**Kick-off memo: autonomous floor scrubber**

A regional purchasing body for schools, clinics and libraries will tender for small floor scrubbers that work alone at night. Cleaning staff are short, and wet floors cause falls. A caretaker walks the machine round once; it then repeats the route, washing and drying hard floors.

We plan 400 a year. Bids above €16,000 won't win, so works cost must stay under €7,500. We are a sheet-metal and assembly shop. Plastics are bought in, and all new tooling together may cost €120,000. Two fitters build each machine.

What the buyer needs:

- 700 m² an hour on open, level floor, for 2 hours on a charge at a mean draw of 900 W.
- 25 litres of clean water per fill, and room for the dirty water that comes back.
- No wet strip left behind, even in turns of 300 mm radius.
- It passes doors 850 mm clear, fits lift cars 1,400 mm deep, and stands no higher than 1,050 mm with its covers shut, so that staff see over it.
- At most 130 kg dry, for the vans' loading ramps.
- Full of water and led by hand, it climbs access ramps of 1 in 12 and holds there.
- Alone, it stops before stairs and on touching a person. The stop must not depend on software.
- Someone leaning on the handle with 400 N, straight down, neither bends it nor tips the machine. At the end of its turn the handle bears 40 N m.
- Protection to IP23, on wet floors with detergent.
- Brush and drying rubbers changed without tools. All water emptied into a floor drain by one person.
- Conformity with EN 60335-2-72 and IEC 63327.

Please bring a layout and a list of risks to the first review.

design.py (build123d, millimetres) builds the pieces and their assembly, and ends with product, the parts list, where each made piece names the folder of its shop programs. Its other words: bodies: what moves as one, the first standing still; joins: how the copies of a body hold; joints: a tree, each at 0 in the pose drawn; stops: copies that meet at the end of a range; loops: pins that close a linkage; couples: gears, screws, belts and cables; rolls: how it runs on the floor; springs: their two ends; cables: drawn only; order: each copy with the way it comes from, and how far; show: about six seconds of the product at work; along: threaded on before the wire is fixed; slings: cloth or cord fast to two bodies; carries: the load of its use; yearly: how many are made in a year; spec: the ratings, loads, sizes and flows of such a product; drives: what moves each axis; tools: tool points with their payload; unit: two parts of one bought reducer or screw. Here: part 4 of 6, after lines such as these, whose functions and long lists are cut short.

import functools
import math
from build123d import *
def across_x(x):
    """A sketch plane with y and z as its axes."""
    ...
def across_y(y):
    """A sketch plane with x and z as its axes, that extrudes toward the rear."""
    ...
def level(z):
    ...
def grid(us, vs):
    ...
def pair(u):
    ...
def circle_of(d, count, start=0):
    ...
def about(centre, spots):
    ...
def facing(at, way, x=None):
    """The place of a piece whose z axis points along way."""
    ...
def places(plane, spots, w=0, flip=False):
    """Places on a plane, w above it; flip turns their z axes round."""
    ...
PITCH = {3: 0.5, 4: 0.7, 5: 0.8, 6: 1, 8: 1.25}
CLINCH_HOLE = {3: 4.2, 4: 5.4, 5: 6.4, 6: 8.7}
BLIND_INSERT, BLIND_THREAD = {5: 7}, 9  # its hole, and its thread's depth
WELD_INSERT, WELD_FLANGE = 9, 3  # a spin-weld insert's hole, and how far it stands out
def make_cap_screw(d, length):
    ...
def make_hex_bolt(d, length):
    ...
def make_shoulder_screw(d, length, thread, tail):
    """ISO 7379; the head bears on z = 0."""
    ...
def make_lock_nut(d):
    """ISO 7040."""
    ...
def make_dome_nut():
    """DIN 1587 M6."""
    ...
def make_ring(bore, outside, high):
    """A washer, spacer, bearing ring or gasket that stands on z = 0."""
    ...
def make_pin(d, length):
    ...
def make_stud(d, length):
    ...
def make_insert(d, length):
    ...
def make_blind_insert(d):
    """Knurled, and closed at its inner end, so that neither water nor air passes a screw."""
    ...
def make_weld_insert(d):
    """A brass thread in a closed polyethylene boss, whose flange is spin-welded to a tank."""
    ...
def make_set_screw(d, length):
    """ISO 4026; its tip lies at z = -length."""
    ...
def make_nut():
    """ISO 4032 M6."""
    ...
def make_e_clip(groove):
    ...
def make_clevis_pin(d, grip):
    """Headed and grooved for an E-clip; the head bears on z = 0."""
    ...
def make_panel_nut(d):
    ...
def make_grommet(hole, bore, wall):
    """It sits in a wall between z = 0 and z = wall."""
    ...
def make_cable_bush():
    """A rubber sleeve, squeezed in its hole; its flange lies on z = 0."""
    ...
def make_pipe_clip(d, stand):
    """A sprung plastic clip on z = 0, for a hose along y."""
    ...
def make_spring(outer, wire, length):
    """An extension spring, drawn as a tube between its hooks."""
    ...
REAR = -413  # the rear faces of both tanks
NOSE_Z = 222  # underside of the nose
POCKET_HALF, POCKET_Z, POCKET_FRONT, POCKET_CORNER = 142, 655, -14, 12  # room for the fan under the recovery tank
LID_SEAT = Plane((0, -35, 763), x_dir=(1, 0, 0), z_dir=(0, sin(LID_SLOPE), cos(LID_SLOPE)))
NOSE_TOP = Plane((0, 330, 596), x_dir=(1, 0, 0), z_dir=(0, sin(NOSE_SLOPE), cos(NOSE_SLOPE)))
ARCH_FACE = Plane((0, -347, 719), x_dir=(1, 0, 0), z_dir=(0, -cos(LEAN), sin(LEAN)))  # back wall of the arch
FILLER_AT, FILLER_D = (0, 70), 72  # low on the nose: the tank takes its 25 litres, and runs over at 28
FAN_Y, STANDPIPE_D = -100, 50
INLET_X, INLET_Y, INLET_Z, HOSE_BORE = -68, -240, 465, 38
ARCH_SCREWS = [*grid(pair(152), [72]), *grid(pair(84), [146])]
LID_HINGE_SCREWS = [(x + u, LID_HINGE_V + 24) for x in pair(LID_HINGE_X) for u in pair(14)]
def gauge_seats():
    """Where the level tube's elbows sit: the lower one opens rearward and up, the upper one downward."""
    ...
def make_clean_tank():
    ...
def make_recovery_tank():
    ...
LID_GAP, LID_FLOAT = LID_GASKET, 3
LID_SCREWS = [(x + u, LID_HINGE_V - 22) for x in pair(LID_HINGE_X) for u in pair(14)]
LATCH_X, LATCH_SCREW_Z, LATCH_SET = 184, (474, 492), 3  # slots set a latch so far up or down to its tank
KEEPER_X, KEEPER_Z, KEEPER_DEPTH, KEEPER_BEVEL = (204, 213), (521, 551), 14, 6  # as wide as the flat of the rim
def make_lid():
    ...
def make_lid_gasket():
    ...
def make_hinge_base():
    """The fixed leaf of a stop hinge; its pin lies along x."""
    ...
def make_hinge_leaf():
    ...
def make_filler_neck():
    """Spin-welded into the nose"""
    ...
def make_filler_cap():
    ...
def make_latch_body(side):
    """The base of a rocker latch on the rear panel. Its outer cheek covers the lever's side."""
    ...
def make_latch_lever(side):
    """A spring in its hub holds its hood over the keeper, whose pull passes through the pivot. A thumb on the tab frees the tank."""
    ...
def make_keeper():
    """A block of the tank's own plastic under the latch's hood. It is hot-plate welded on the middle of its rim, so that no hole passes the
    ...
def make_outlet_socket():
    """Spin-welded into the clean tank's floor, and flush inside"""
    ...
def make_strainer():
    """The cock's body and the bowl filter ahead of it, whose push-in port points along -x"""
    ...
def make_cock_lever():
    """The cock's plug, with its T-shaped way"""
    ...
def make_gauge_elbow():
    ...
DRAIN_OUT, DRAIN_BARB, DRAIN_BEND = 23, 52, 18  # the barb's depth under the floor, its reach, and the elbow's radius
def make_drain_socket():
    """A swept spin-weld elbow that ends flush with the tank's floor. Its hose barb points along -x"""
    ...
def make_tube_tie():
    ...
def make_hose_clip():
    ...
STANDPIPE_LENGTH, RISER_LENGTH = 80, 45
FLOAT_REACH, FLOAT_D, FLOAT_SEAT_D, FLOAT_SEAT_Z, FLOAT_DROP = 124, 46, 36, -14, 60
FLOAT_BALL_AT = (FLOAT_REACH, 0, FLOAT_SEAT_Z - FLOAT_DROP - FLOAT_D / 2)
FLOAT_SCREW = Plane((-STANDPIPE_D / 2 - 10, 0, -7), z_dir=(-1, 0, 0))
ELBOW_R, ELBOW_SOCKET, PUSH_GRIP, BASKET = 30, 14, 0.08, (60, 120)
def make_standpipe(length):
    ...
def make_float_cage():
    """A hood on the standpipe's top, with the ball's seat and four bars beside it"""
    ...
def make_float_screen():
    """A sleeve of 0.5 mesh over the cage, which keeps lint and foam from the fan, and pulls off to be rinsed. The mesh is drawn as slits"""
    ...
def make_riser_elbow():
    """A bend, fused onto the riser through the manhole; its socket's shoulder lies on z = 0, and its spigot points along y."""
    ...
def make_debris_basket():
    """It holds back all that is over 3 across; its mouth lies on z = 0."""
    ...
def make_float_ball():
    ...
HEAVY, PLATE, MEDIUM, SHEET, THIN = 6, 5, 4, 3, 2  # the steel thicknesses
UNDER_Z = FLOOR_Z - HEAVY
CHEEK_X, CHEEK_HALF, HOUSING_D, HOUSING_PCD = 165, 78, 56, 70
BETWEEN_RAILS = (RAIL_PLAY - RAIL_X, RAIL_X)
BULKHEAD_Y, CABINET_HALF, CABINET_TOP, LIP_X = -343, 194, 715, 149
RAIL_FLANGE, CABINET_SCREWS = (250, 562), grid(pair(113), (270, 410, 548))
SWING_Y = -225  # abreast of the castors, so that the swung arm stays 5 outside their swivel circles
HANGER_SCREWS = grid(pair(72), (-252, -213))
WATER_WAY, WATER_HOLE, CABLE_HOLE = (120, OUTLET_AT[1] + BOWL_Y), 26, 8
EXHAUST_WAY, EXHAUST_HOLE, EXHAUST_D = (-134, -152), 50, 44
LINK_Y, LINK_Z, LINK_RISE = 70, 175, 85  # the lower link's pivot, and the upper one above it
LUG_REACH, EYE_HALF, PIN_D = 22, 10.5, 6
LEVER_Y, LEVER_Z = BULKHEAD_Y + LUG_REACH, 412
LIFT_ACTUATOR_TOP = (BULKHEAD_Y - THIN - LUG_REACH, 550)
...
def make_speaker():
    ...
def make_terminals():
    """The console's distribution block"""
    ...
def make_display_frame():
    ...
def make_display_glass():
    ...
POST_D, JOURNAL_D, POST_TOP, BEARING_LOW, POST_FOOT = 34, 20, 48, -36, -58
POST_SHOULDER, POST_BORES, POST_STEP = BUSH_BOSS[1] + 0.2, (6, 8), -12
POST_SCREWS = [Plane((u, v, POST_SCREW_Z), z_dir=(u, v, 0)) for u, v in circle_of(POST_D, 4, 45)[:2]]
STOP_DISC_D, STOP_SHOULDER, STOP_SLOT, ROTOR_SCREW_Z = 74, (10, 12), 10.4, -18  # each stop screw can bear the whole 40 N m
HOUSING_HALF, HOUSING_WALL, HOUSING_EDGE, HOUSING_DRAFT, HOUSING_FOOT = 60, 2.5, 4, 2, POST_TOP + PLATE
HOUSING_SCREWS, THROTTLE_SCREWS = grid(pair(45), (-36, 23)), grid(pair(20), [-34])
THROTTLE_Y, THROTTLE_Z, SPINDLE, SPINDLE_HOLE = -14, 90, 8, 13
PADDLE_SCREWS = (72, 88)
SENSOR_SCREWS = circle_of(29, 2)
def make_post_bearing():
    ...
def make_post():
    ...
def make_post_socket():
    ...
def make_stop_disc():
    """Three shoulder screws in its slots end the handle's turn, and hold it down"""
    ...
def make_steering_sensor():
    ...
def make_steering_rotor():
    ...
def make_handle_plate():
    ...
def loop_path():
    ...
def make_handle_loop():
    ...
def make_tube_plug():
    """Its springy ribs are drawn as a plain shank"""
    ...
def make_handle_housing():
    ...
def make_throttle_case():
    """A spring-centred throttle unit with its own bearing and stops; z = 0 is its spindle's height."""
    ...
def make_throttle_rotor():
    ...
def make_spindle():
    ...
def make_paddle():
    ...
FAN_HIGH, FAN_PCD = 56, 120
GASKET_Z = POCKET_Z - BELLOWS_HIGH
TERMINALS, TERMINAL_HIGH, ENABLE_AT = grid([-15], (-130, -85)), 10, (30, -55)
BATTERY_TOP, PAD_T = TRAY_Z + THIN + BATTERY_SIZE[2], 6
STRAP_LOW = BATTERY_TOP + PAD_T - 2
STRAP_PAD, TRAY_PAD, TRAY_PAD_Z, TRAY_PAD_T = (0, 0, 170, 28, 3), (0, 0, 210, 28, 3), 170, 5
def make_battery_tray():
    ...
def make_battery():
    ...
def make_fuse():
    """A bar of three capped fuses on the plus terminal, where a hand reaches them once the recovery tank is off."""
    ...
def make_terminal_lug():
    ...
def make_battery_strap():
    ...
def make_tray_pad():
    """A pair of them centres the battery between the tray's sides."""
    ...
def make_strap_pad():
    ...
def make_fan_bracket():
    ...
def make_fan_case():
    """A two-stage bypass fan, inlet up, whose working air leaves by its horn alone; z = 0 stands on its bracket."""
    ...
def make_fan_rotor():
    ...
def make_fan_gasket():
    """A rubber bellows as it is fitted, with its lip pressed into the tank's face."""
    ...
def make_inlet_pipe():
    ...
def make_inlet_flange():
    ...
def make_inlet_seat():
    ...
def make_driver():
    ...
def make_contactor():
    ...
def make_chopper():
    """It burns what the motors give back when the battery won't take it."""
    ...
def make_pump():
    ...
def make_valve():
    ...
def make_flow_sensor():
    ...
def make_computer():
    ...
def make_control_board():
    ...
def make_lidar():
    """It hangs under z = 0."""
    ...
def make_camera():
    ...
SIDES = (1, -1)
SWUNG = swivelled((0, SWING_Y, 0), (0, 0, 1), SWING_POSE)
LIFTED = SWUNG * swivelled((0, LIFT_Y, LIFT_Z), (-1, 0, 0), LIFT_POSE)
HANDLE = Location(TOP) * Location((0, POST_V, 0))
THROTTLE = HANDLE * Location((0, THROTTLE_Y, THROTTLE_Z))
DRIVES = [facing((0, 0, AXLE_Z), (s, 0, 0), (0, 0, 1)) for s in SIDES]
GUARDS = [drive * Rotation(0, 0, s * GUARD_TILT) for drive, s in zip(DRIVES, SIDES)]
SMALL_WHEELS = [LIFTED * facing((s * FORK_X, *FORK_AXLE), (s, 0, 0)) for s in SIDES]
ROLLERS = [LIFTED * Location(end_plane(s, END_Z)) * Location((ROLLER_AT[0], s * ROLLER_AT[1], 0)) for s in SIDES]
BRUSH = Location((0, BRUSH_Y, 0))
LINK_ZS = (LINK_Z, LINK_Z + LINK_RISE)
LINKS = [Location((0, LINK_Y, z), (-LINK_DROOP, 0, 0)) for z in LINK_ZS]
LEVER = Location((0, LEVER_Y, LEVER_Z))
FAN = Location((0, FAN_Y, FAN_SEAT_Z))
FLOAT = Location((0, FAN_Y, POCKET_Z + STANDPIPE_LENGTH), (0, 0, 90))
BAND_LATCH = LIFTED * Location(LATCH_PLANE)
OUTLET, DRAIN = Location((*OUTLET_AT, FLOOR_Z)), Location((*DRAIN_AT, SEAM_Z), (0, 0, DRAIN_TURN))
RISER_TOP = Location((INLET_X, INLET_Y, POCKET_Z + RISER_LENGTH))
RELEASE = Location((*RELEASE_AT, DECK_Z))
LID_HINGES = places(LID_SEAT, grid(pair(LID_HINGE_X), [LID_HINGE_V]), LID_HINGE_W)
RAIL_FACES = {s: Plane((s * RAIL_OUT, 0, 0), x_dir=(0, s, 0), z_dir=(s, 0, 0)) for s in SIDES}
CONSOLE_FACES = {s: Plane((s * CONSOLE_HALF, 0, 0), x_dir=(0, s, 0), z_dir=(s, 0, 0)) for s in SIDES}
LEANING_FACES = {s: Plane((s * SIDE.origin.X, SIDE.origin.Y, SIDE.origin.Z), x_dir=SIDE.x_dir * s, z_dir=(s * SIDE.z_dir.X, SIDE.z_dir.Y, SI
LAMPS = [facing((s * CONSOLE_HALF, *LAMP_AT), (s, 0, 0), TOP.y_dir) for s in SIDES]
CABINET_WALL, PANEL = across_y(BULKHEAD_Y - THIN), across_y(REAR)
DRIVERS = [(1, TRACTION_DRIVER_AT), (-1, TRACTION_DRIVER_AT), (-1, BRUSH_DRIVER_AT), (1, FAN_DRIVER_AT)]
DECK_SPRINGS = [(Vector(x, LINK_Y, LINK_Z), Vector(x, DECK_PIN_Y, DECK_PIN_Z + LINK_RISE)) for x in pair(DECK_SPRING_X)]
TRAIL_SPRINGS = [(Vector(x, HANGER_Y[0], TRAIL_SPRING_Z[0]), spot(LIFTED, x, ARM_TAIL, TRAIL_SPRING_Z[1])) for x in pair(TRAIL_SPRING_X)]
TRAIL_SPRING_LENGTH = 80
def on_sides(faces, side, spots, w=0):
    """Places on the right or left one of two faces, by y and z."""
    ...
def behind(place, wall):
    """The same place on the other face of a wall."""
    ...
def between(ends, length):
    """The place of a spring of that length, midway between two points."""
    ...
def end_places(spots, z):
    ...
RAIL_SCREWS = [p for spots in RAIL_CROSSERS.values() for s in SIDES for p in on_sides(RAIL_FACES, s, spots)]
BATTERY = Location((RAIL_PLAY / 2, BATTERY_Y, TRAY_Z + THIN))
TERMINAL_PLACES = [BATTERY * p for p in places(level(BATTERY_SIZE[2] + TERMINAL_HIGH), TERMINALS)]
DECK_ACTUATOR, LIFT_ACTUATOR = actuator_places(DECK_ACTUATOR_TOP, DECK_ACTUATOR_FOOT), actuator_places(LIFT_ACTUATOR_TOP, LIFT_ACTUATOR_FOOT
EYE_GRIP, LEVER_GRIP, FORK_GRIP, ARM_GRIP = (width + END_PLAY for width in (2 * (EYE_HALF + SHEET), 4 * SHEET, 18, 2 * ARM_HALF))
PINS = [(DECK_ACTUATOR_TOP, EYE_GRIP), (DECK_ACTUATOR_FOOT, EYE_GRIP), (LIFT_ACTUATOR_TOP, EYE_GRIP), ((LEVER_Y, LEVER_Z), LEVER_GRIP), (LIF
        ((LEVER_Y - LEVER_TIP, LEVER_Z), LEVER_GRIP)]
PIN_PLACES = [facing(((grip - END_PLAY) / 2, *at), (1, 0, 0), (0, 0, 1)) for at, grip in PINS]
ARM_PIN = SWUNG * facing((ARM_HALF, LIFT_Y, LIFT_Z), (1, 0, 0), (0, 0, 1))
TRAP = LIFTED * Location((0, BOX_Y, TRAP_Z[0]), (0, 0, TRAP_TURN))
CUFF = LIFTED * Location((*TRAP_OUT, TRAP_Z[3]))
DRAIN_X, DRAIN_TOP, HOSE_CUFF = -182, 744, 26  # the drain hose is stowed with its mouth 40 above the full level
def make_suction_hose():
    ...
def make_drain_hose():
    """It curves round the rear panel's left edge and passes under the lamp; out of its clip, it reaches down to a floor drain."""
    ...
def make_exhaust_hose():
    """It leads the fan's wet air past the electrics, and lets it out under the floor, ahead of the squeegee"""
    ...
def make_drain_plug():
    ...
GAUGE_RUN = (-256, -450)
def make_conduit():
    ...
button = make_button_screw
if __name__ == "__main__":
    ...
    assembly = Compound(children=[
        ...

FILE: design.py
        *[p * make_traction_rotor() for p in DRIVES],  # Traction rotor
        *[p * make_traction_gearbox() for p in DRIVES],  # Traction gearbox
        *[p * make_traction_output() for p in DRIVES],  # Traction output
        *[p * make_bearing_housing() for p in DRIVES],  # Bearing housing
        *[p * Location((0, 0, z)) * make_ring(AXLE_D, 28.6, BEARING_W) for p in DRIVES for z in BEARING_AT],  # Inner ring
        *[p * Location((0, 0, z)) * make_ring(28.7, BEARING_D, BEARING_W) for p in DRIVES for z in BEARING_AT],  # Outer ring
        *[p * Location((0, 0, BEARING_AT[0] - CIRCLIP[2])) * make_circlip() for p in DRIVES],  # Circlip
        *[p * make_axle() for p in DRIVES],  # Axle
        *[p * Location((0, 0, z)) * make_key() for p in DRIVES for z in KEY_AT],  # Key
        *[p * Location((0, 0, BEARING_AT[1] + BEARING_W)) * make_seal_sleeve() for p in DRIVES],  # Seal sleeve
        *[p * Location((0, 0, SEAL_AT)) * make_lip_seal() for p in DRIVES],  # Lip seal
        *[d * p * make_cap_screw(6, 25) for d in DRIVES for p in places(level(FLANGE_AT[1]), circle_of(HOUSING_PCD, 4, 45))],  # Housing screw
        *[p * make_guard() for p in GUARDS],  # Guard
        *[p * make_guard_web() for p in GUARDS],  # Guard web
        *[g * p * button(5, 8) for g in GUARDS for p in places(level(FLANGE_AT[0] + THIN), GUARD_HOLES)],  # Guard screw
        *[p * make_wheel_centre() for p in DRIVES],  # Wheel centre
        *[p * make_wheel_tyre() for p in DRIVES],  # Wheel tyre
        *[p * Location((0, 0, HUB_AT[1])) * make_ring(*END_WASHER) for p in DRIVES],  # End washer
        *[p * Location((0, 0, HUB_AT[1] + END_WASHER[2])) * make_ring(*SPRING_WASHER) for p in DRIVES],  # Spring washer
        *[p * Location((0, 0, HUB_AT[1] + END_WASHER[2] + SPRING_WASHER[2])) * make_hex_bolt(8, 16) for p in DRIVES],  # End bolt
        # brush deck
        Location() * make_deck_plate(),  # Deck plate-1
        BRUSH * make_skirt_ring(),  # Skirt ring-1
        *[Location((x, 0, 0)) * make_deck_bracket() for x in (BRACKET_X, -BRACKET_X - SHEET)],  # Deck bracket
        *[p * make_lug(DECK_ACTUATOR_FOOT[1] - DECK_Z, DECK_FLOAT) for p in places(level(DECK_Z), grid(pair(EYE_HALF + SHEET / 2), DECK_ACTUATOR_FOOT[:1]))],  # Slotted lug
        BRUSH * make_skirt(),  # Skirt-1
        BRUSH * make_skirt_band(),  # Skirt band-1
        *[BRUSH * Location(plane) * make_ring(*SKIRT_SPACER) for plane in skirt_planes(DECK_D / 2)],  # Skirt spacer
        *[BRUSH * Location(plane) * button(4, 10) for plane in skirt_planes(DECK_D / 2 + SKIRT_SPACER[2] + 1)],  # Skirt screw
        Location() * make_deck_cover(),  # Deck cover-1
        *[p * button(5, 8) for p in (*places(level(DECK_Z + COVER_WALL), COVER_SCREWS), *(Location(cover_side(s)) for s in SIDES))],  # Cover screw
        Location() * make_deck_edge(),  # Deck edge-1
        *[p * make_drop_sensor() for p in places(level(DECK_Z + COVER_WALL), DROP_SENSORS)],  # Drop sensor
        *[p * make_panel_nut(12) for p in places(level(DECK_Z), DROP_SENSORS, flip=True)],  # Drop sensor nut
        *[Location(plane) * make_corner_sensor() for plane in (*EAR_SENSORS, *REAR_SENSORS)],  # Corner sensor
        *[p * button(3, 16) for plane in EAR_SENSORS for p in places(plane, CORNER_HOLES, -CORNER_SENSOR[2], flip=True)],  # Ear sensor screw
        RELEASE * make_release_sleeve(),  # Release sleeve-1
        RELEASE * make_release_plunger(),  # Release plunger-1
        behind(RELEASE, SHEET) * make_panel_nut(22),  # Release nut-1
        BRUSH * Location((0, 0, DECK_Z)) * make_brush_motor(),  # Brush motor-1
        BRUSH * Location((0, 0, DECK_Z)) * make_brush_shaft(),  # Brush shaft-1
        *[BRUSH * p * button(8, 12) for p in places(level(DECK_Z - SHEET), circle_of(BRUSH_PCD, 4, 45), flip=True)],  # Brush motor screw
        BRUSH * Location((0, 0, sum(BRUSH_HUB_Z) / 2)) * make_key(BRUSH_KEY),  # Brush key-1
        BRUSH * Location((0, 0, BRUSH_HUB_Z[0])) * make_brush_hub(),  # Brush hub-1
        *[BRUSH * p * make_pin(*DRIVE_PIN) for p in places(level(BRUSH_BACK + 3), DRIVE_PINS)],  # Drive pin
        BRUSH * Location((0, 0, BALL_Z)) * make_gimbal_ball(),  # Gimbal ball-1
        BRUSH * Location((0, 0, BALL_Z)) * make_gimbal_race(),  # Gimbal race-1
        BRUSH * Location((0, 0, BRUSH_BACK)) * make_drive_plate(),  # Drive plate-1
        BRUSH * Location((0, 0, BRUSH_BACK - BRUSH_WASHER[2])) * make_ring(*BRUSH_WASHER),  # Brush washer-1
        BRUSH * Location((0, 0, BRUSH_BACK - BRUSH_WASHER[2] - SPRING_WASHER[2])) * make_ring(*SPRING_WASHER),  # Spring washer-3
        BRUSH * Location((0, 0, BRUSH_BACK - BRUSH_WASHER[2] - SPRING_WASHER[2]), (180, 0, 0)) * make_hex_bolt(8, 16),  # End bolt-3
        BRUSH * make_brush_disc(),  # Brush disc-1
        BRUSH * make_brush_magnet(),  # Brush magnet-1
        BRUSH * make_bristles(),  # Bristles-1
        Location((*NOZZLE_AT, DECK_Z)) * make_nozzle(),  # Nozzle-1
        behind(Location((*NOZZLE_AT, DECK_Z)), SHEET) * make_panel_nut(10),  # Nozzle nut-1
        *[p * Location((x, 0, 0)) * make_link() for p in LINKS for x in pair(LINK_X + PLATE / 2)],  # Link
        *[p * facing((0, LINK_TUBE_AT, 0), (1, 0, 0)) * make_link_tube() for p in LINKS],  # Link tube
        *[p * facing((s * x, y, 0), (s * way, 0, 0)) * make_link_bush() for p in LINKS for s in SIDES for x, y, way in ((LINK_X + PLATE, 0, 1), (LINK_X, LINK_LENGTH, -1))],  # Link bush
        *[facing((0, LINK_Y, z), (1, 0, 0)) * make_link_shaft(*CHASSIS_SHAFT) for z in LINK_ZS],  # Chassis shaft
        *[facing((0, DECK_PIN_Y, DECK_PIN_Z + z), (1, 0, 0)) * make_link_shaft(*DECK_SHAFT) for z in (0, LINK_RISE)],  # Deck shaft
        *[facing((s * (CHASSIS_SHAFT[1] + 0.05), LINK_Y, z), (s, 0, 0), (0, 1, 0)) * make_e_clip(8) for z in LINK_ZS for s in SIDES],  # Shaft clip
        *[facing((s * (DECK_SHAFT[1] + 0.05), DECK_PIN_Y, DECK_PIN_Z + z), (s, 0, 0), (0, 1, 0)) * make_e_clip(8) for z in (0, LINK_RISE) for s in SIDES],  # Shaft clip
        DECK_ACTUATOR[0] * make_actuator_case(DECK_SHUT, DECK_STROKE),  # Deck actuator-1
        DECK_ACTUATOR[1] * make_actuator_rod(DECK_STROKE),  # Deck actuator rod-1
        *[between(ends, DECK_SPRING_LENGTH) * make_spring(*DECK_SPRING, DECK_SPRING_LENGTH) for ends in DECK_SPRINGS],  # Deck spring
        *[p * make_clevis_pin(PIN_D, EYE_GRIP) for p in PIN_PLACES[:3]],  # Actuator pin
        *[p * make_clevis_pin(PIN_D, LEVER_GRIP) for p in PIN_PLACES[3::2]],  # Lever pin
        PIN_PLACES[4] * make_clevis_pin(PIN_D, FORK_GRIP),  # Rod pin-1
        *[p * Location((0, 0, -grip - 0.72)) * make_e_clip(5) for p, (_, grip) in zip(PIN_PLACES, PINS)],  # Pin clip
        # the squeegee's arm
        Location() * make_hanger(),  # Hanger-1
        *[p * button(6, 10) for p in places(level(UNDER_Z - SHEET), HANGER_SCREWS, flip=True)],  # Hanger screw
        Location((0, SWING_Y, 0)) * make_swing_pin(),  # Swing pin-1
        SWUNG * make_swing_block(),  # Swing block-1
        ARM_PIN * make_clevis_pin(SHAFT_D, ARM_GRIP),  # Arm pin-1
        ARM_PIN * Location((0, 0, -ARM_GRIP - 1.02)) * make_e_clip(8),  # Shaft clip-9
        LIFTED * make_trailing_arm(),  # Trailing arm-1
        LIFTED * make_arm_end(),  # Arm end-1
        LIFTED * make_pitch_block(),  # Pitch block-1
        *[LIFTED * facing((s * ARM_HALF, *at), (s, 0, 0)) * button(6, 12) for s in SIDES for at in PITCH_SCREWS],  # Pitch screw
        *[LIFTED * facing((0, y, LEVEL_Z), (0, -s, 0)) * make_level_bush() for y, s in zip(PITCH_Y, SIDES)],  # Level bush
        LIFTED * facing((0, PITCH_Y[0] + 9, STOP_Z), (0, -1, 0)) * make_pin(*STOP_PIN),  # Level stop pin-1
        LIFTED * facing((0, MOUNT_Y, LEVEL_Z), (0, 1, 0)) * make_level_pin(),  # Level pin-1
        LIFTED * facing((0, LEVEL_CLIP_Y + 0.02, LEVEL_Z), (0, 1, 0), (0, 0, -1)) * make_e_clip(LEVEL_GROOVE),  # Level clip-1
        *[between(ends, TRAIL_SPRING_LENGTH) * make_spring(*TRAIL_SPRING, TRAIL_SPRING_LENGTH) for ends in TRAIL_SPRINGS],  # Trail spring
        LIFTED * make_mount(),  # Mount-1
        LIFTED * Location((0, EYE_Y, FRAME_Z + PLATE)) * make_eye_bolt(),  # Eye bolt-1
        LIFTED * behind(Location((0, EYE_Y, FRAME_Z)), 0) * make_lock_nut(6),  # Eye nut-1
        # squeegee
        LIFTED * make_frame_top(),  # Frame top-1
        *[LIFTED * p * make_nut() for p in places(level(FRAME_Z - SHEET), grid(pair(KNOB_AT[0]), KNOB_AT[1:]), flip=True)],  # Knob nut
        LIFTED * make_rear_wall(),  # Rear wall-1
        LIFTED * make_front_wall(),  # Front wall-1
        LIFTED * make_box_foot(),  # Box foot-1
        LIFTED * Location((0, BOX_Y, FRAME_Z + THIN)) * make_suction_box(),  # Suction box-1
        LIFTED * Location((0, BOX_Y, FRAME_Z + BOX_HIGH)) * make_box_cap(),  # Box cap-1
        LIFTED * Location((0, BOX_Y, TRAP_Z[0])) * make_spigot(),  # Spigot-1
        LIFTED * Location(end_plane(1, FRAME_Z)) * make_end_pad(),  # End pad-1
        LIFTED * Location(end_plane(-1, PAD_Z)) * Rotation(180, 0, 0) * make_end_pad(),  # End pad-2
        LIFTED * make_rear_blade(),  # Rear blade-1
        LIFTED * make_front_blade(),  # Front blade-1
        LIFTED * make_rear_band(),  # Rear band-1
        LIFTED * make_front_band(),  # Front band-1
        *[LIFTED * Location(plane) * make_thumb_screw() for plane in BAND_PLANES],  # Band screw
        *[LIFTED * Location(plane) * make_blade_stud() for plane in STUD_PLANES],  # Blade stud
        LIFTED * Location(ANCHOR_PLANES[0].offset(BAND_OUT - BAND_T)) * make_band_tail(),  # Band tail-1
        BAND_LATCH * make_band_latch(),  # Band latch-1
        BAND_LATCH * make_band_latch_lever(),  # Band latch lever-1
        BAND_LATCH * make_band_latch_hook(),  # Band latch hook-1
        *[BAND_LATCH * p * make_spring(*HOOK_SPRING) for p in places(HOOK, HOOK_LEGS, HOOK_EYE)],  # Band latch spring
        *[BAND_LATCH * p * make_band_latch_nut() for p in places(HOOK, HOOK_LEGS, HOOK_EYE + HOOK_SPRING[2])],  # Band latch nut
        BAND_LATCH * make_band_latch_catch(),  # Band latch catch-1
        *[LIFTED * Location(plane) * make_band_anchor() for plane in ANCHOR_PLANES],  # Band latch screw
        LIFTED * make_fork(1),  # Right fork-1
        LIFTED * make_fork(-1),  # Left fork-1
        LIFTED * Location(end_plane(1, FORK_Z)) * make_end_plate(1),  # Right end plate-1
        LIFTED * Location(end_plane(-1, FORK_Z)) * make_end_plate(-1),  # Left end plate-1
        *[p * make_stud(6, 16) for p in end_places([END_STUD], FRAME_Z + 16)],  # End stud
        *[p * make_dome_nut() for p in end_places([END_STUD], END_Z)],  # Dome nut
        *[p * button(5, 10) for p in end_places(END_SCREWS, END_Z)],  # End screw
        *[p * Location((0, 0, 0.2)) * make_roller() for p in ROLLERS],  # Roller
        *[p * Location((0, 0, 16)) * make_shoulder_screw(8, 16, 6, 11) for p in ROLLERS],  # Roller screw
        *[p * make_small_wheel() for p in SMALL_WHEELS],  # Small wheel
        *[p * make_axle_tube() for p in SMALL_WHEELS],  # Axle tube
        *[p * Location((0, 0, FORK_HALF)) * make_hex_bolt(6, 50) for p in SMALL_WHEELS],  # Wheel bolt
        *[p * Location((0, 0, -FORK_HALF), (180, 0, 0)) * make_lock_nut(6) for p in SMALL_WHEELS],  # Lock nut
        *[LIFTED * p * make_star_knob() for p in places(level(FRAME_Z + PLATE), grid(pair(KNOB_AT[0]), KNOB_AT[1:]))],  # Star knob
        *[LIFTED * p * make_set_screw(6, 8) for p in places(level(FRAME_Z + 8), MOUNT_SCREWS)],  # Mount screw
        TRAP * make_ring(STRETCH * TRAP_SPIGOT_D, TRAP_D - 2 * TRAP_WALL, TRAP_SEAT - 2),  # Trap seal-1
        TRAP * make_trap_body(),  # Trap body-1
        TRAP * make_trap_cover(),  # Trap cover-1
        CUFF * make_cuff(),  # Cuff-1
        Location() * make_suction_hose(),  # Suction hose-1
        # battery, fan and what the rails carry
        Location() * make_battery_tray(),  # Battery tray-1
        BATTERY * make_battery(),  # Battery-1
        TERMINAL_PLACES[0] * make_fuse(),  # Main fuse-1
        TERMINAL_PLACES[1] * make_terminal_lug(),  # Terminal lug-1
        *[p * Location((0, 0, 3)) * make_ring(*SPRING_WASHER) for p in TERMINAL_PLACES],  # Spring washer
        *[p * Location((0, 0, 3 + SPRING_WASHER[2])) * make_hex_bolt(8, 16) for p in TERMINAL_PLACES],  # Terminal bolt
        Location() * make_battery_strap(),  # Battery strap-1
        Location((0, BATTERY_Y, STRAP_LOW - PAD_T)) * make_strap_pad(),  # Strap pad-1
        *[p * make_tray_pad() for x in (BETWEEN_RAILS[1] - THIN - TRAY_PAD_T, BETWEEN_RAILS[0] + THIN) for p in places(across_x(x), [(BATTERY_Y, TRAY_PAD_Z)])],  # Tray pad
        Location() * make_fan_bracket(),  # Fan bracket-1
        *[p * button(5, 8) for p in RAIL_SCREWS],  # Rail screw
        Location((*WATER_WAY, UNDER_Z)) * make_grommet(WATER_HOLE, 12, HEAVY),  # Floor grommet-1
        Location((*CAMERA_WAY, NOSE_Z)) * make_cable_bush(),  # Cable bush-1
        Location((*NOSE_EDGE_WAY, NOSE_Z)) * make_cable_bush(),  # Cable bush-3
        FAN * make_fan_case(),  # Fan case-1
        FAN * make_fan_rotor(),  # Fan rotor-1
        *[FAN * p * button(5, 8) for p in places(level(-THIN), circle_of(FAN_PCD, 3, 90), flip=True)],  # Fan screw
        FAN * Location((0, 0, FAN_HIGH)) * make_fan_gasket(),  # Fan gasket-1
        Location((*EXHAUST_WAY, UNDER_Z)) * make_grommet(EXHAUST_HOLE, STRETCH * EXHAUST_D, HEAVY),  # Exhaust grommet-1
        Location() * make_exhaust_hose(),  # Exhaust hose-1
        *[p * make_driver() for s, at in DRIVERS for p in on_sides(RAIL_FACES, s, [at])],  # Motor driver
        *[p * make_contactor() for p in on_sides(RAIL_FACES, -1, CONTACTORS)],  # Contactor
        on_sides(RAIL_FACES, 1, [PUMP_AT])[0] * make_pump(),  # Pump-1
        on_sides(RAIL_FACES, 1, [VALVE_AT])[0] * make_valve(),  # Water valve-1
        on_sides(RAIL_FACES, 1, [FLOW_SENSOR_AT])[0] * make_flow_sensor(),  # Flow sensor-1
        on_sides(RAIL_FACES, 1, [CHOPPER_AT])[0] * make_chopper(),  # Brake chopper-1
        *[p * button(4, 12) for s in SIDES for p in on_sides(RAIL_FACES, s, rail_units(s), 6)],  # Unit screw
        Location((*LIDAR_AT, NOSE_Z - SHEET)) * make_lidar(),  # Laser scanner-1
        *[p * button(4, 10) for p in places(level(NOSE_Z - SHEET - LIDAR_FLANGE), about(LIDAR_AT, LIDAR_HOLES), flip=True)],  # Scanner screw
        *[facing((0, NOSE_FRONT + THIN, z), (0, 1, 0), (1, 0, 0)) * make_camera() for z in CAMERA_Z],  # Camera
        *[p * button(4, 30) for p in places(across_y(NOSE_FRONT + THIN + CAMERA_DEEP), CAMERA_SCREWS, flip=True)],  # Camera screw
        # cabinet
        Location() * make_bulkhead(),  # Bulkhead-1
        *[p * make_lug() for p in places(CABINET_WALL, grid(pair(EYE_HALF + SHEET / 2), LIFT_ACTUATOR_TOP[1:]))],  # Lug
        *[p * make_lug() for p in places(across_y(BULKHEAD_Y), grid(pair(1.5 * SHEET), [LEVER_Z]), flip=True)],  # Lug
        *[p * button(6, 10) for p in places(CABINET_WALL, CABINET_SCREWS)],  # Cabinet screw
        LEVER * make_lift_lever(),  # Lift lever-1
        LEVER * make_rope_fitting(),  # Rope fitting-1
        LIFT_ACTUATOR[0] * make_actuator_case(LIFT_SHUT, LIFT_STROKE),  # Lift actuator-1
        LIFT_ACTUATOR[1] * make_actuator_rod(LIFT_STROKE),  # Lift actuator rod-1
        Location() * make_inlet_pipe(),  # Inlet pipe-1
        places(across_y(BULKHEAD_Y + SHEET), [(INLET_X, INLET_Z)])[0] * make_inlet_flange(),  # Inlet flange-1
        Location((INLET_X, INLET_Y, GASKET_Z - SHEET)) * make_inlet_seat(),  # Inlet seat-1
        Location((INLET_X, INLET_Y, GASKET_Z)) * make_fan_gasket(),  # Inlet gasket-1
        *[behind(p, THIN + SHEET) * button(5, 8) for p in places(CABINET_WALL, INLET_SCREWS)],  # Inlet screw
        *[p * make_grommet(HARNESS_D, HARNESS_D - 6, THIN) for p in places(across_y(BULKHEAD_Y), HARNESS_HOLES)],  # Harness grommet
        places(CABINET_WALL, [COMPUTER_AT])[0] * make_computer(),  # Computer-1
        *[p * button(4, 8) for p in places(CABINET_WALL, about(COMPUTER_AT, COMPUTER_HOLES), 3)],  # Computer screw
        *[p * make_ring(3, CLINCH_HOLE[3], 10) for p in places(CABINET_WALL, about(BOARD_AT, BOARD_HOLES), -THIN)],  # Standoff
        places(CABINET_WALL, [BOARD_AT], 8)[0] * make_control_board(),  # Control board-1
        *[p * button(3, 6) for p in places(CABINET_WALL, about(BOARD_AT, BOARD_HOLES), 9.6)],  # Board screw
        Location() * make_rear_panel(),  # Rear panel-1
        *[p * button(5, 10) for p in places(PANEL, PANEL_SCREWS)],  # Panel screw
        places(PANEL, [PARK_CLIP_AT])[0] * make_pipe_clip(44, 36),  # Park clip-1
        places(PANEL, [PARK_CLIP_AT], 5)[0] * button(4, 10),  # Clip screw-1
        # tanks
        Location() * make_clean_tank(),  # Clean tank-1
        places(NOSE_TOP, [FILLER_AT])[0] * make_filler_neck(),  # Filler neck-1
        places(NOSE_TOP, [FILLER_AT])[0] * make_filler_cap(),  # Filler cap-1
        OUTLET * make_outlet_socket(),  # Outlet socket-1
        OUTLET * make_strainer(),  # Strainer-1
        OUTLET * make_cock_lever(),  # Cock lever-1
        *[Location(seat) * make_gauge_elbow() for seat in gauge_seats()],  # Gauge elbow
        Location((*GAUGE_RUN, 293), (0, 0, -45)) * make_tube_tie(),  # Tube tie-1
        Location() * make_recovery_tank(),  # Recovery tank-1
        Location((0, FAN_Y, POCKET_Z)) * make_standpipe(STANDPIPE_LENGTH),  # Standpipe-1
        Location((INLET_X, INLET_Y, POCKET_Z)) * make_standpipe(RISER_LENGTH),  # Riser-1
        RISER_TOP * make_riser_elbow(),  # Riser elbow-1
        RISER_TOP * facing((0, ELBOW_R, ELBOW_R), (0, 1, 0)) * make_debris_basket(),  # Debris basket-1
        FLOAT * make_float_cage(),  # Float cage-1
        FLOAT * Location((FLOAT_REACH, 0, FLOAT_BALL_AT[2] - FLOAT_D / 2 - 3)) * make_float_screen(),  # Float screen-1
        FLOAT * Location(FLOAT_BALL_AT) * make_float_ball(),  # Float ball-1
        FLOAT * Location(FLOAT_SCREW) * make_set_screw(5, 10),  # Float screw-1
        DRAIN * make_drain_socket(),  # Drain socket-1
        DRAIN * facing((16 - DRAIN_BARB, 0, -DRAIN_OUT), (-1, 0, 0), (0, 0, -1)) * make_hose_clip(),  # Hose clip-1

        Location() * make_drain_hose(),  # Drain hose-1
        Location((DRAIN_X, DRAIN_CLIP_AT[0], DRAIN_TOP - 8)) * make_drain_plug(),  # Drain plug-1
        Location(ARCH_FACE) * make_arch_panel(),  # Arch panel-1
        *[p * make_blind_insert(5) for p in places(ARCH_FACE, ARCH_SCREWS)],  # Tank insert
        *[p * button(5, 8) for p in places(ARCH_FACE, ARCH_SCREWS, THIN)],  # Arch screw
        *[Location((x, REAR, KEEPER_Z[0])) * make_keeper() for x in (KEEPER_X[0], -KEEPER_X[1])],  # Keeper
        Location() * make_latch_body(1),  # Right latch-1
        Location() * make_latch_body(-1),  # Left latch-1
        Location() * make_latch_lever(1),  # Right latch lever-1
        Location() * make_latch_lever(-1),  # Left latch lever-1
        *[p * button(4, 10) for p in places(PANEL, grid(pair(LATCH_X), LATCH_SCREW_Z), 4)],  # Latch screw
        Location(LID_SEAT) * make_lid(),  # Lid-1
        Location(LID_SEAT) * make_lid_gasket(),  # Lid gasket-1
        *[p * make_hinge_base() for p in LID_HINGES],  # Hinge base
        *[p * make_hinge_leaf() for p in LID_HINGES],  # Hinge leaf
        *[p * button(4, 8) for p in places(LID_SEAT, LID_SCREWS, LID_GAP, flip=True)],  # Lid screw
        *[p * make_weld_insert(4) for p in places(LID_SEAT, LID_HINGE_SCREWS)],  # Hinge insert
        *[p * button(4, 8) for p in places(LID_SEAT, LID_HINGE_SCREWS, WELD_FLANGE + 3)],  # Hinge screw
        Location() * make_lock_bracket(),  # Lock bracket-1
        *[p * button(5, 8) for p in places(level(CABINET_TOP + THIN), LOCK_SCREWS)],  # Lock screw
        Location(lock_plane()) * make_lock_lever(),  # Lock lever-1
        facing((LOCK_X - 0.5, *LOCK_PIVOT), (-1, 0, 0)) * make_shoulder_screw(8, 4, 6, 10),  # Lock pivot-1
        facing((LOCK_X + SHEET + 0.5 + THIN, *LOCK_PIVOT), (1, 0, 0)) * make_lock_nut(6),  # Lock nut-3
        # console
        Location() * make_console_side(1),  # Right console side-1
        Location() * make_console_side(-1),  # Left console side-1
        Location() * make_console_back(),  # Console back-1
        Location() * make_console_hood(),  # Console hood-1
        Location(TOP.offset(-THIN)) * make_post_plate(),  # Post plate-1
        *[p * button(5, 10) for p in places(PANEL, CONSOLE_SCREWS, THIN)],  # Console screw
        *[p * button(3, 6) for s in SIDES for p in on_sides(LEANING_FACES, s, SIDE_SCREWS)],  # Side screw
        Location(SIDE) * make_switch_plate(),  # Switch plate-1
        *[p * button(4, 6) for p in places(SIDE, SWITCH_PLATE_SCREWS, LEGEND_T)],  # Switch plate screw
        places(SIDE, [KEY_AT_PLATE], LEGEND_T)[0] * make_bezel(16, 20),  # Key switch-1
        places(SIDE, [KEY_AT_PLATE], LEGEND_T)[0] * make_switch_key(),  # Switch key-1
        places(SIDE, [BRAKE_BUTTON_AT], LEGEND_T)[0] * make_bezel(16, 20, True),  # Brake button-1
        places(SIDE, [BRAKE_BUTTON_AT], LEGEND_T)[0] * make_button_cap(15, 5, True),  # Brake button cap-1
        places(SIDE, [RESET_AT], LEGEND_T)[0] * make_bezel(16, 20),  # Reset button-1
        places(SIDE, [RESET_AT], LEGEND_T)[0] * make_button_cap(14, 5.6),  # Reset button cap-1
        *[p * make_panel_nut(16) for p in places(SIDE, [KEY_AT_PLATE, BRAKE_BUTTON_AT, RESET_AT], -THIN, flip=True)],  # Button nut
        *[p * make_bezel(8, 12.5) for p in places(SIDE, STATUS_LAMPS, LEGEND_T)],  # Status lamp
        places(SIDE, STATUS_LAMPS, LEGEND_T)[0] * make_button_cap(9, 3.5),  # Green lens-1
        places(SIDE, STATUS_LAMPS, LEGEND_T)[1] * make_button_cap(9, 3.5),  # White lens-1
        *[p * make_panel_nut(8) for p in places(SIDE, STATUS_LAMPS, -THIN, flip=True)],  # Lamp nut
        Location(CONSOLE_FACES[1]) * make_toggle_plate(),  # Toggle plate-1
        *[p * make_toggle() for p in places(CONSOLE_FACES[1], TOGGLES, LEGEND_T)],  # Toggle switch
        *[p * make_panel_nut(12) for p in places(CONSOLE_FACES[1], TOGGLES, -THIN, flip=True)],  # Toggle nut
        places(CONSOLE_FACES[1], [STOP_AT])[0] * make_ring(22.3, 60, LEGEND_T),  # Stop legend-1
        places(CONSOLE_FACES[1], [STOP_AT], LEGEND_T)[0] * make_stop_body(),  # Stop button-1
        places(CONSOLE_FACES[1], [STOP_AT], LEGEND_T)[0] * make_stop_head(),  # Stop head-1
        places(CONSOLE_FACES[1], [STOP_AT], -THIN, flip=True)[0] * make_panel_nut(22),  # Ring nut-1
        places(TOP, [SPEED_KNOB_AT])[0] * make_speed_knob(),  # Speed knob-1
        places(TOP, [SPEED_KNOB_AT], -THIN - HEAVY, flip=True)[0] * make_panel_nut(22),  # Ring nut-2
        on_sides(CONSOLE_FACES, -1, [CHARGE_AT])[0] * make_bezel(22, 30),  # Charging socket-1
        behind(on_sides(CONSOLE_FACES, -1, [CHARGE_AT])[0], THIN) * make_panel_nut(22),  # Ring nut-3
        *[p * make_lamp_base() for p in LAMPS],  # Lamp base
        *[p * make_lamp_lens() for p in LAMPS],  # Lamp lens
        *[p * Location((u, 0, 4)) * button(3, 8) for p in LAMPS for u in pair(50)],  # Lamp screw
        places(across_y(CONSOLE_REAR), [(0, SONAR_Z)], -THIN)[0] * make_sonar(),  # Sonar-1
        *[p * button(4, 8) for p in places(across_y(CONSOLE_REAR), grid(pair(SONAR_SCREW_X), [SONAR_Z]))],  # Sonar screw
        Location(BEVEL_FACE.offset(-THIN)) * make_speaker(),  # Speaker-1
        *[p * button(4, 8) for p in places(BEVEL_FACE, SPEAKER_SCREWS)],  # Speaker screw
        Location((*TERMINALS_AT, CONSOLE_LOW + THIN)) * make_terminals(),  # Terminal block-1
        *[p * button(4, 8) for p in places(level(CONSOLE_LOW), about(TERMINALS_AT, grid(pair(64), [0])), flip=True)],  # Terminal screw
        *[p * button(3, 20) for plane in REAR_SENSORS for p in places(plane, CORNER_HOLES, -CORNER_SENSOR[2], flip=True)],  # Rear sensor screw
        places(TOP, [(0, DISPLAY_V)])[0] * make_display_frame(),  # Display-1
        places(TOP, [(0, DISPLAY_V)])[0] * make_display_glass(),  # Display glass-1
        on_sides(CONSOLE_FACES, -1, [DRAIN_CLIP_AT])[0] * make_pipe_clip(30, -DRAIN_X - CONSOLE_HALF),  # Drain clip-1
        on_sides(CONSOLE_FACES, -1, [DRAIN_CLIP_AT], 5)[0] * button(4, 10),  # Clip screw-2
        *[p * make_grommet(CONDUIT_HOLE, STRETCH * CONDUIT_D, THIN) for p in (*places(level(CONSOLE_LOW), [CONDUIT_TOP], THIN, flip=True), *places(PANEL, [CONDUIT_FOOT], -THIN))],  # Conduit grommet
        Location() * make_conduit(),  # Conduit-1
        # handle
        HANDLE * make_post_bearing(),  # Post bearing-1
        *[p * button(4, 12) for p in places(TOP, BEARING_SCREWS, BUSH_FLANGE[1])],  # Post bearing screw
        HANDLE * make_post(),  # Post-1
        HANDLE * Location((0, 0, POST_SHOULDER)) * make_stop_disc(),  # Stop disc-1
        *[p * make_shoulder_screw(*STOP_SHOULDER, 8, 13) for p in places(TOP, STEERING_STOPS, STOP_SHOULDER[1])],  # Steering stop screw
        HANDLE * Location((0, 0, BEARING_LOW)) * make_steering_sensor(),  # Steering sensor-1
        HANDLE * Location((0, 0, BEARING_LOW)) * make_steering_rotor(),  # Steering rotor-1
        HANDLE * facing((0, 9, BEARING_LOW + ROTOR_SCREW_Z), (0, 1, 0)) * make_set_screw(3, 4),  # Rotor screw-1
        *[HANDLE * p * make_cap_screw(3, 20) for p in places(level(BEARING_LOW - 14), SENSOR_SCREWS, flip=True)],  # Sensor screw
        HANDLE * make_post_socket(),  # Post socket-1
        *[HANDLE * Location(plane) * button(6, 12) for plane in POST_SCREWS],  # Post screw
        HANDLE * make_handle_plate(),  # Handle plate-1
        HANDLE * Location((0, 0, HOUSING_FOOT)) * make_cable_bush(),  # Cable bush-2
        HANDLE * make_handle_loop(),  # Handle loop-1
        *[HANDLE * facing(loop_path() @ t, (loop_path() % t) * (2 * t - 1)) * make_tube_plug() for t in (0, 1)],  # Tube plug
        HANDLE * make_handle_housing(),  # Handle housing-1
        *[HANDLE * p * make_insert(5, 8) for p in places(level(HOUSING_FOOT), HOUSING_SCREWS, flip=True)],  # Housing insert
        *[HANDLE * p * button(5, 12) for p in places(level(POST_TOP), HOUSING_SCREWS, flip=True)],  # Handle screw
        *[HANDLE * p * button(4, 12) for p in places(level(POST_TOP), THROTTLE_SCREWS, flip=True)],  # Throttle screw
        THROTTLE * make_throttle_case(),  # Throttle case-1
        THROTTLE * make_throttle_rotor(),  # Throttle rotor-1
        THROTTLE * make_spindle(),  # Spindle-1
        *[THROTTLE * Location((0, 0, (SPINDLE + PLATE) / 2), (0, turn, 0)) * make_paddle() for turn in (0, 180)],  # Paddle
        *[THROTTLE * Location((s * x, 0, SPINDLE / 2 + PLATE)) * button(4, 12) for s in SIDES for x in PADDLE_SCREWS],  # Paddle screw
    ])


# ---------------------------------------------------------------- the product: pieces
BLACK, GLOSS, WHITE, BRIGHT = "#17181a paint", "#0b0b0d paint", "#f3f4f7 plastic", "stainless steel"
DARK, GREY, AMBER, RED = "#18181a plastic", "#8e9296 plastic", "#d9a144 rubber", "#d81f2e plastic"


def made(material, finish, *names, **more):
    return {name: {"folder": name.lower().replace(" ", "_"), "material": material, "finish": finish, **more} for name in names}


def standard(size, *names):
    return {name: {"bought": size, "finish": BRIGHT} for name in names}


def unit(title, *parts):
    """A bought unit; each of its parts is name, material, finish, grams and perhaps threads."""
    return {name: {"bought": title, "material": material, "finish": finish, "grams": grams, **({"threads": threads[0]} if threads else {})} for name, material, finish, grams, *threads in parts}


def thread(d, z0, z1, spots=((0, 0),), male=False, pitch=None):
    return [{"male": male, "d": d, "pitch": pitch or PITCH[d], "from": [u, v, z0], "to": [u, v, z1]} for u, v in spots]


def cross_thread(d, start, end):
    return [{"male": False, "d": d, "pitch": PITCH[d], "from": list(start), "to": list(end)}]


def neck(d):
    return thread(d, 0, -12, male=True, pitch=1)


PIECES = {
    **made("mild steel S235", BLACK, "Rear floor", "Front floor", "Cheek", "Right rail", "Left rail", "Cross plate", "Lug", "Nose frame", "Bumper", "Bulkhead", "Guard", "Guard web",
           "Deck plate", "Skirt ring", "Deck bracket", "Slotted lug", "Link", "Link tube", "Hanger", "Trailing arm", "Arm end", "Mount", "Right fork", "Left fork", "Right end plate",
           "Left end plate", "Lift lever", "Battery tray", "Battery strap", "Fan bracket", "Lock bracket", "Lock lever"),
    **made("mild steel S235", GLOSS, "Rear panel", "Arch panel", "Right console side", "Left console side", "Console back", "Console hood", "Post plate", "Post", "Stop disc", "Post socket", "Handle plate",
           "Handle loop"),
    **made("stainless steel 304", BRIGHT, "Frame top", "Rear wall", "Front wall", "Box foot", "Suction box", "Box cap", "Spigot", "End pad", "Rear band", "Band tail", "Front band", "Skirt band",
           "Axle tube", "Inlet pipe", "Inlet flange", "Inlet seat", "Spindle", "Level pin"),
    **made("stainless steel 303", BRIGHT, "Seal sleeve", "Chassis shaft", "Deck shaft", "Swing pin"),
    **made("steel C45", "blackened steel", "Axle"),
    **made("aluminium 6061-T6", "aluminium", "Bearing housing", "Pitch block"),
    **made("aluminium 5052-H32", "aluminium", "Paddle"),
    **made("free-cutting steel 11SMnPb30", "zinc steel", "Brush hub", "Drive plate"),
    **made("aluminium 5052-H32", "#e3e5ea paint", "Switch plate", "Toggle plate"),
    **made("acetal (POM)", DARK, "Swing block", "Post bearing"),
    **made("acetal (POM)", "#b9bcc2 plastic", "Small wheel"),
    **made("acetal (POM)", WHITE, "Roller"),
    **made("HDPE", WHITE, "Clean tank", "Recovery tank", "Standpipe", "Riser", "Keeper"),
    **made("PC", "#2b2d36 plastic", "Lid"),
    **made("ABS", "#1d2024 plastic", "Deck cover"),
    **made("PP", "#ecebee plastic", "Trap body", "Trap cover"),
    **made("ABS", DARK, "Handle housing"),
    **made("rubber NR", AMBER, "Rear blade", "Front blade"),
    **made("rubber EPDM", "black rubber", "Skirt"),
    **made("foam", "black foam", "Lid gasket", "Strap pad", "Tray pad"),
    **made("stainless steel 304", BRIGHT, "Deck spring", "Trail spring"),
    **made("FR4", "green", "Control board"),
    **standard("ISO7380 M3x6", "Board screw", "Side screw"),
    **standard("ISO7380 M3x8", "Lamp screw"),
    **standard("ISO7380 M3x16", "Ear sensor screw"),
    **standard("ISO7380 M3x20", "Rear sensor screw"),
    **standard("ISO4026 M6x8", "Mount screw"),
    **standard("ISO4762 M3x20", "Sensor screw"),
    **standard("ISO4026 M3x4", "Rotor screw"),
    **standard("ISO7380 M4x6", "Switch plate screw"),
    **standard("ISO7380 M4x8", "Computer screw", "Lid screw", "Hinge screw", "Sonar screw", "Speaker screw", "Terminal screw"),
    **standard("ISO7380 M4x10", "Clip screw", "Latch screw", "Skirt screw", "Scanner screw"),
    **standard("ISO7380 M4x12", "Paddle screw", "Unit screw", "Throttle screw", "Post bearing screw"),
    **standard("ISO7380 M4x30", "Camera screw"),
    **standard("ISO7380 M5x8", "Guard screw", "Cover screw", "Fan screw", "Inlet screw", "Arch screw", "Lock screw", "Rail screw"),
    **standard("ISO7380 M5x10", "Panel screw", "Console screw", "End screw"),
    **standard("ISO7380 M5x12", "Handle screw"),
    **standard("ISO4026 M5x10", "Float screw"),
    **standard("ISO7380 M6x10", "Cabinet screw", "Castor screw", "Hanger screw"),
    **standard("ISO7380 M6x12", "Post screw", "Pitch screw"),
    **standard("ISO7380 M8x12", "Brush motor screw"),
    **standard("ISO4762 M6x25", "Housing screw"),
    **standard("ISO4017 M6x50", "Wheel bolt"),
    **standard("ISO4017 M8x16", "End bolt", "Terminal bolt"),
    **standard("ISO4032 M6", "Knob nut"),
    **standard("ISO7040 M6", "Lock nut", "Eye nut"),
    **standard("DIN1587 M6", "Dome nut"),
    **standard("ROD M6x16", "End stud"),
    **standard("ISO2338 8x16", "Level stop pin"),
    **standard("ISO2338 8x20", "Drive pin"),
    **standard("DIN6799 5", "Pin clip"),
    **standard("DIN6799 8", "Shaft clip"),
    **standard("DIN6799 12", "Level clip"),
    **standard("BEARING 6204", "Inner ring", "Outer ring"),
    **{f"Clinch nut M{d}": {"bought": f"CLINCH M{d}", "finish": "zinc steel"} for d in CLINCH_HOLE},
    "Standoff": {"bought": "STANDOFF M3x10"},
    "Housing insert": {"bought": "INSERT M5x8"},
    **unit("closed-end knurled insert M5", ("Tank insert", "brass", "brass", 2, thread(5, 0, -BLIND_THREAD))),
    **unit("closed spin-weld insert M4, brass in HDPE", ("Hinge insert", "HDPE", WHITE, 2, thread(4, WELD_FLANGE, WELD_FLANGE - BLIND_THREAD))),
    **unit("swivel castor 100 x 30 with plate 86 x 70, 100 kg", ("Castor plate", "steel", "zinc steel", 180), ("Castor fork", "steel", "zinc steel", 260),
           ("Castor centre", "PP", "#d9d6cc plastic", 110), ("Castor tyre", "TPU", "#77706a rubber", 85)),
    **unit("brushless motor 24 V 150 W 3000 rpm with encoder, spring brake 0.3 N m and planetary gearbox 30:1", ("Traction encoder", "PA6-GF30", DARK, 40), ("Traction brake", "steel", "blackened steel", 380),
           ("Traction stator", "steel", BLACK, 1250), ("Traction rotor", "steel", "steel", 480),
           ("Traction gearbox", "steel", "aluminium", 1150, thread(6, CHEEK_X, CHEEK_X - 16, circle_of(HOUSING_PCD, 4, 45))), ("Traction output", "steel", "steel", 400)),
    **unit("drive wheel 200 x 50, bore 20 with keyway, polyurethane tyre", ("Wheel centre", "aluminium", "#8b949e paint", 950), ("Wheel tyre", "TPU", "#5f5a58 rubber", 490)),
    **unit("parallel key DIN 6885 A 6 x 6 x 20", ("Key", "steel", "steel", 5)),
    **unit("parallel key DIN 6885 A 6 x 6 x 14", ("Brush key", "steel", "steel", 4)),
    **unit("bore circlip DIN 472 47 x 1.75, groove 49.5 x 1.85", ("Circlip", "spring steel", "blackened steel", 6.5)),
    **unit("spherical plain bearing GE 20 C, 20 x 35 x 16, stainless with PTFE", ("Gimbal ball", "stainless steel 420", BRIGHT, 33), ("Gimbal race", "stainless steel 304", BRIGHT, 32)),
    **unit("wide washer 8.4 x 24 x 2", ("Brush washer", "stainless steel 304", BRIGHT, 6)),
    **unit("spacer 4.3 x 7 x 4", ("Skirt spacer", "stainless steel 304", BRIGHT, 0.8)),
    **unit("sprung push plunger 16, stroke 26, in a sleeve M22", ("Release sleeve", "acetal (POM)", DARK, 10, neck(22)), ("Release plunger", "acetal (POM)", "#e9c425 plastic", 20)),
    **unit("lock nut M22 x 1, stainless", ("Release nut", "stainless steel 304", BRIGHT, 5, thread(22, 0, 3, pitch=1))),
    **unit("flanged polymer bush 14 x 16 x 10", ("Level bush", "acetal (POM)", "#d8c9a0 plastic", 1)),
    **unit("shaft seal 25 x 35 x 7, NBR", ("Lip seal", "rubber NBR", "black rubber", 5)),
    **unit("end washer 8.4 x 32 x 2.5", ("End washer", "steel", "zinc steel", 15)),
    **unit("spring lock washer M8, DIN 127 B, 8.1 x 14.8 x 2", ("Spring washer", "spring steel", "zinc steel", 2)),
    **unit("geared DC motor 24 V 350 W, 12:1, 250 rpm, sealed", ("Brush motor", "steel", BLACK, 5200, thread(8, 0, 13, circle_of(BRUSH_PCD, 4, 45))),
           ("Brush shaft", "steel", "steel", 270, thread(8, BRUSH_BACK + 1 - DECK_Z, BRUSH_BACK + 19 - DECK_Z))),
    **unit("disc brush 400 with centring funnel, three drive lugs and ring magnet 52 x 40 x 3", ("Brush disc", "PP", GREY, 1150), ("Bristles", "PP", "#3a3d42 plastic", 520), ("Brush magnet", "neodymium", "chrome", 21)),
    **unit("bulkhead nozzle M10 x 1, push-in for 8 mm tube", ("Nozzle", "PP", DARK, 3, neck(10))),
    **unit("panel nut M10 x 1", ("Nozzle nut", "brass", "chrome", 2, thread(10, 0, 3, pitch=1))),
    **unit("flanged polymer bush 10 x 12 x 6", ("Link bush", "acetal (POM)", "#d8c9a0 plastic", 0.5)),
    **unit("lead screw actuator 24 V 2.5 A 500 N, stroke 60, self-locking, with end switches", ("Deck actuator", "aluminium", "aluminium", 740), ("Deck actuator rod", "stainless steel 304", BRIGHT, 130)),
    **unit("lead screw actuator 24 V 2.5 A 500 N, stroke 35, self-locking, with end switches", ("Lift actuator", "aluminium", "aluminium", 650), ("Lift actuator rod", "stainless steel 304", BRIGHT, 90)),
    **unit("grooved clevis pin 6 x 28", ("Actuator pin", "steel", "zinc steel", 8)),
    **unit("grooved clevis pin 6 x 13", ("Lever pin", "stainless steel 304", BRIGHT, 4)),
    **unit("grooved clevis pin 6 x 19", ("Rod pin", "steel", "zinc steel", 6)),
    **unit("grooved clevis pin 10 x 48", ("Arm pin", "stainless steel 304", BRIGHT, 33)),
    **unit("shoulder screw 8 x 16, M6", ("Roller screw", "stainless steel 304", BRIGHT, 13, thread(6, -16, -27, male=True))),
    **unit("shoulder screw 10 x 12, M8, class 12.9", ("Steering stop screw", "steel", "blackened steel", 22, thread(8, -12, -25, male=True))),
    **unit("shoulder screw 8 x 4, M6", ("Lock pivot", "stainless steel 304", BRIGHT, 9, thread(6, -4, -14, male=True))),
    **unit("eye bolt M6 x 14", ("Eye bolt", "stainless steel 304", BRIGHT, 19, thread(6, 0, -14, male=True))),
    **unit("star knob 32, M6 x 16 stainless stud", ("Star knob", "PA6", DARK, 15, thread(6, 0, -16, male=True))),
    **unit("adjustable toggle latch 60 with sprung hook and catch, weld-on, stainless", ("Band latch", "stainless steel 304", BRIGHT, 9), ("Band latch lever", "stainless steel 304", BRIGHT, 12),
           ("Band latch hook", "stainless steel 304", BRIGHT, 7), ("Band latch spring", "stainless spring steel 301", BRIGHT, 1), ("Band latch nut", "stainless steel 304", BRIGHT, 0.4),
           ("Band latch catch", "stainless steel 304", BRIGHT, 3)),
    **unit("flat shoulder screw 5 x 4.2, M4", ("Band latch screw", "stainless steel 304", BRIGHT, 2, thread(4, 0, -MEDIUM, male=True))),
    **unit("headless shoulder screw 5 x 9, M4", ("Blade stud", "stainless steel 304", BRIGHT, 2, thread(4, 0, -MEDIUM, male=True))),
    **unit("knurled thumb screw DIN 653 M4 x 8", ("Band screw", "stainless steel 304", BRIGHT, 6, thread(4, 0, -8, male=True))),
    **unit("swaged fork end for wire rope 2.5, coated", ("Rope fitting", "steel", "#b3141f paint", 42)),
    **unit("push-fit sleeve seal 32 x 38", ("Trap seal", "rubber EPDM", "black rubber", 10)),
    **unit("hose cuff 38", ("Cuff", "rubber EPDM", "black rubber", 55)),
    **unit("corrugated suction hose 38 with cuffs", ("Suction hose", "TPU", "#e9e8e2 plastic", 260)),
    **unit("corrugated drain hose 25", ("Drain hose", "rubber EPDM", "black rubber", 165)),
    **unit("corrugated exhaust hose 38", ("Exhaust hose", "rubber EPDM", "black rubber", 150)),
    **unit("bellows seal 48 x 76 x 50 for the fan's port, EPDM", ("Fan gasket", "rubber EPDM", "black rubber", 50)),
    **unit("bellows seal 48 x 76 x 50 for the inlet's port, EPDM", ("Inlet gasket", "rubber EPDM", "black rubber", 50)),
    **unit("foam safety bumper 60 deep with break contact, self-adhesive, for a 500 round front", ("Deck edge", "foam", "black foam", 140)),
    **unit("foam safety edge 60 x 36 x 220 with break contact, self-adhesive", ("Nose edge", "foam", "black foam", 115)),
    **unit("diffuse light sensor M12, 24 V, contact closed while it sees the floor", ("Drop sensor", "brass", "blackened steel", 22, neck(12))),
    **unit("time-of-flight sensor 24 V, beam 35 degrees aslant, contact closed while it sees the floor", ("Corner sensor", "PC", DARK, 15)),
    **unit("lock nut M12 x 1, stainless", ("Drop sensor nut", "stainless steel 304", BRIGHT, 3, thread(12, 0, 3, pitch=1))),
    **unit("worm-drive hose clip 25 to 40", ("Hose clip", "stainless steel 304", BRIGHT, 16)),
    **unit("hose plug 25", ("Drain plug", "rubber EPDM", "black rubber", 12)),
    **unit("corrugated conduit 22", ("Conduit", "PA6", DARK, 20)),
    **unit("pipe clip 44", ("Park clip", "PA6", WHITE, 18)),
    **unit("cable tie 5", ("Tube tie", "PA6", WHITE, 0.4)),
    **unit("pipe clip 30", ("Drain clip", "PA6", DARK, 11)),
    **unit("lithium iron phosphate battery 25.6 V 80 Ah with protection for 100 A, thermistor and enable input", ("Battery", "ABS", "#2a2c30 plastic", 17500,
           thread(8, BATTERY_SIZE[2] + TERMINAL_HIGH, BATTERY_SIZE[2] + TERMINAL_HIGH - 16, TERMINALS))),
    **unit("vacuum motor 24 V 300 W with bypass fan and outlet horn 38, 10 kPa", ("Fan case", "steel", "zinc steel", 1300, thread(5, 0, 10, circle_of(FAN_PCD, 3, 90))), ("Fan rotor", "steel", "aluminium", 520)),
    **unit("sealed motor driver 24 V 40 A with CAN, encoder input and safe torque off", ("Motor driver", "aluminium", "black anodised aluminium", 340)),
    **unit("sealed brake chopper 31 V 40 A with its resistor", ("Brake chopper", "aluminium", "black anodised aluminium", 170)),
    **unit("battery terminal fuse block M8 with caps, 58 V: 80 A, 20 A and 10 A", ("Main fuse", "PA6-GF30", DARK, 160)),
    **unit("ring lug 10 mm2, M8", ("Terminal lug", "copper", "zinc steel", 9)),
    **unit("sealed contactor 24 V 100 A with mirror contact and return stud", ("Contactor", "PA6-GF30", DARK, 260)),
    **unit("diaphragm pump 24 V 15 W 1.4 l/min", ("Pump", "PP", DARK, 330)),
    **unit("solenoid water valve 24 V 5 W", ("Water valve", "PA6", DARK, 110)),
    **unit("turbine flow sensor 5 V, 0.2 to 2 l/min", ("Flow sensor", "PA6", DARK, 45)),
    **unit("2D laser scanner 5 V 2 W", ("Laser scanner", "PC", DARK, 170)),
    **unit("depth camera 5 V 3 W", ("Camera", "aluminium", "#303236 paint", 75)),
    **unit("navigation computer 24 V 25 W with radio and inertial sensor", ("Computer", "aluminium", "black anodised aluminium", 650)),
    **unit("rubber grommet 50", ("Exhaust grommet", "rubber EPDM", "black rubber", 7)),
    **unit("rubber grommet 40", ("Harness grommet", "rubber EPDM", "black rubber", 4)),
    **unit("rubber grommet 28", ("Conduit grommet", "rubber EPDM", "black rubber", 3)),
    **unit("rubber grommet 26", ("Floor grommet", "rubber EPDM", "black rubber", 4)),
    **unit("rubber cable sleeve 8", ("Cable bush", "rubber EPDM", "black rubber", 0.3)),
    **unit("spin-weld filler neck 72 with vented screw cap", ("Filler neck", "HDPE", WHITE, 28), ("Filler cap", "PP", DARK, 75)),
    **unit("spin-weld tank outlet 18", ("Outlet socket", "HDPE", WHITE, 5)),
    **unit("push-fit three-way cock with drain spout and bowl strainer, friction plug", ("Strainer", "PP", WHITE, 35), ("Cock lever", "acetal (POM)", WHITE, 12)),
    **unit("socket-fusion pipe bend 50, 90 degrees", ("Riser elbow", "HDPE", WHITE, 25)),
    **unit("push-on debris basket 60 x 120 for pipe 50, slits 3", ("Debris basket", "PP", "#e9c425 plastic", 40)),
    **unit("spin-weld elbow 14", ("Gauge elbow", "HDPE", WHITE, 10)),
    **unit("spin-weld elbow with hose barb 25", ("Drain socket", "HDPE", WHITE, 22)),
    **unit("float shut-off with cage and mesh screen, for pipe 50", ("Float cage", "PP", GREY, 150, cross_thread(5, FLOAT_SCREW.origin, FLOAT_SCREW.offset(-10).origin)), ("Float ball", "PP", WHITE, 9),
           ("Float screen", "stainless steel 304", BRIGHT, 25)),
    **unit("sprung rocker latch, right", ("Right latch", "PA6", "#dfe0e6 plastic", 40), ("Right latch lever", "PA6", "#dfe0e6 plastic", 36)),
    **unit("sprung rocker latch, left", ("Left latch", "PA6", "#dfe0e6 plastic", 40), ("Left latch lever", "PA6", "#dfe0e6 plastic", 36)),
    **unit("stop hinge 44, 100 degrees, floating by 3", ("Hinge base", "zinc", BLACK, 40), ("Hinge leaf", "zinc", BLACK, 38, thread(4, 0, 6, grid(pair(14), [-22])))),
    **unit("key switch 16, 24 V 3 A", ("Key switch", "zinc", "#2c2d30 paint", 24, neck(16)), ("Switch key", "brass", "chrome", 7)),
    **unit("lit square push button 16, 24 V 3 A", ("Brake button", "PA6", DARK, 10, neck(16)), ("Brake button cap", "PC", "#f2930f plastic", 1)),
    **unit("push button 16, 24 V 3 A", ("Reset button", "PA6", DARK, 10, neck(16)), ("Reset button cap", "PC", RED, 1)),
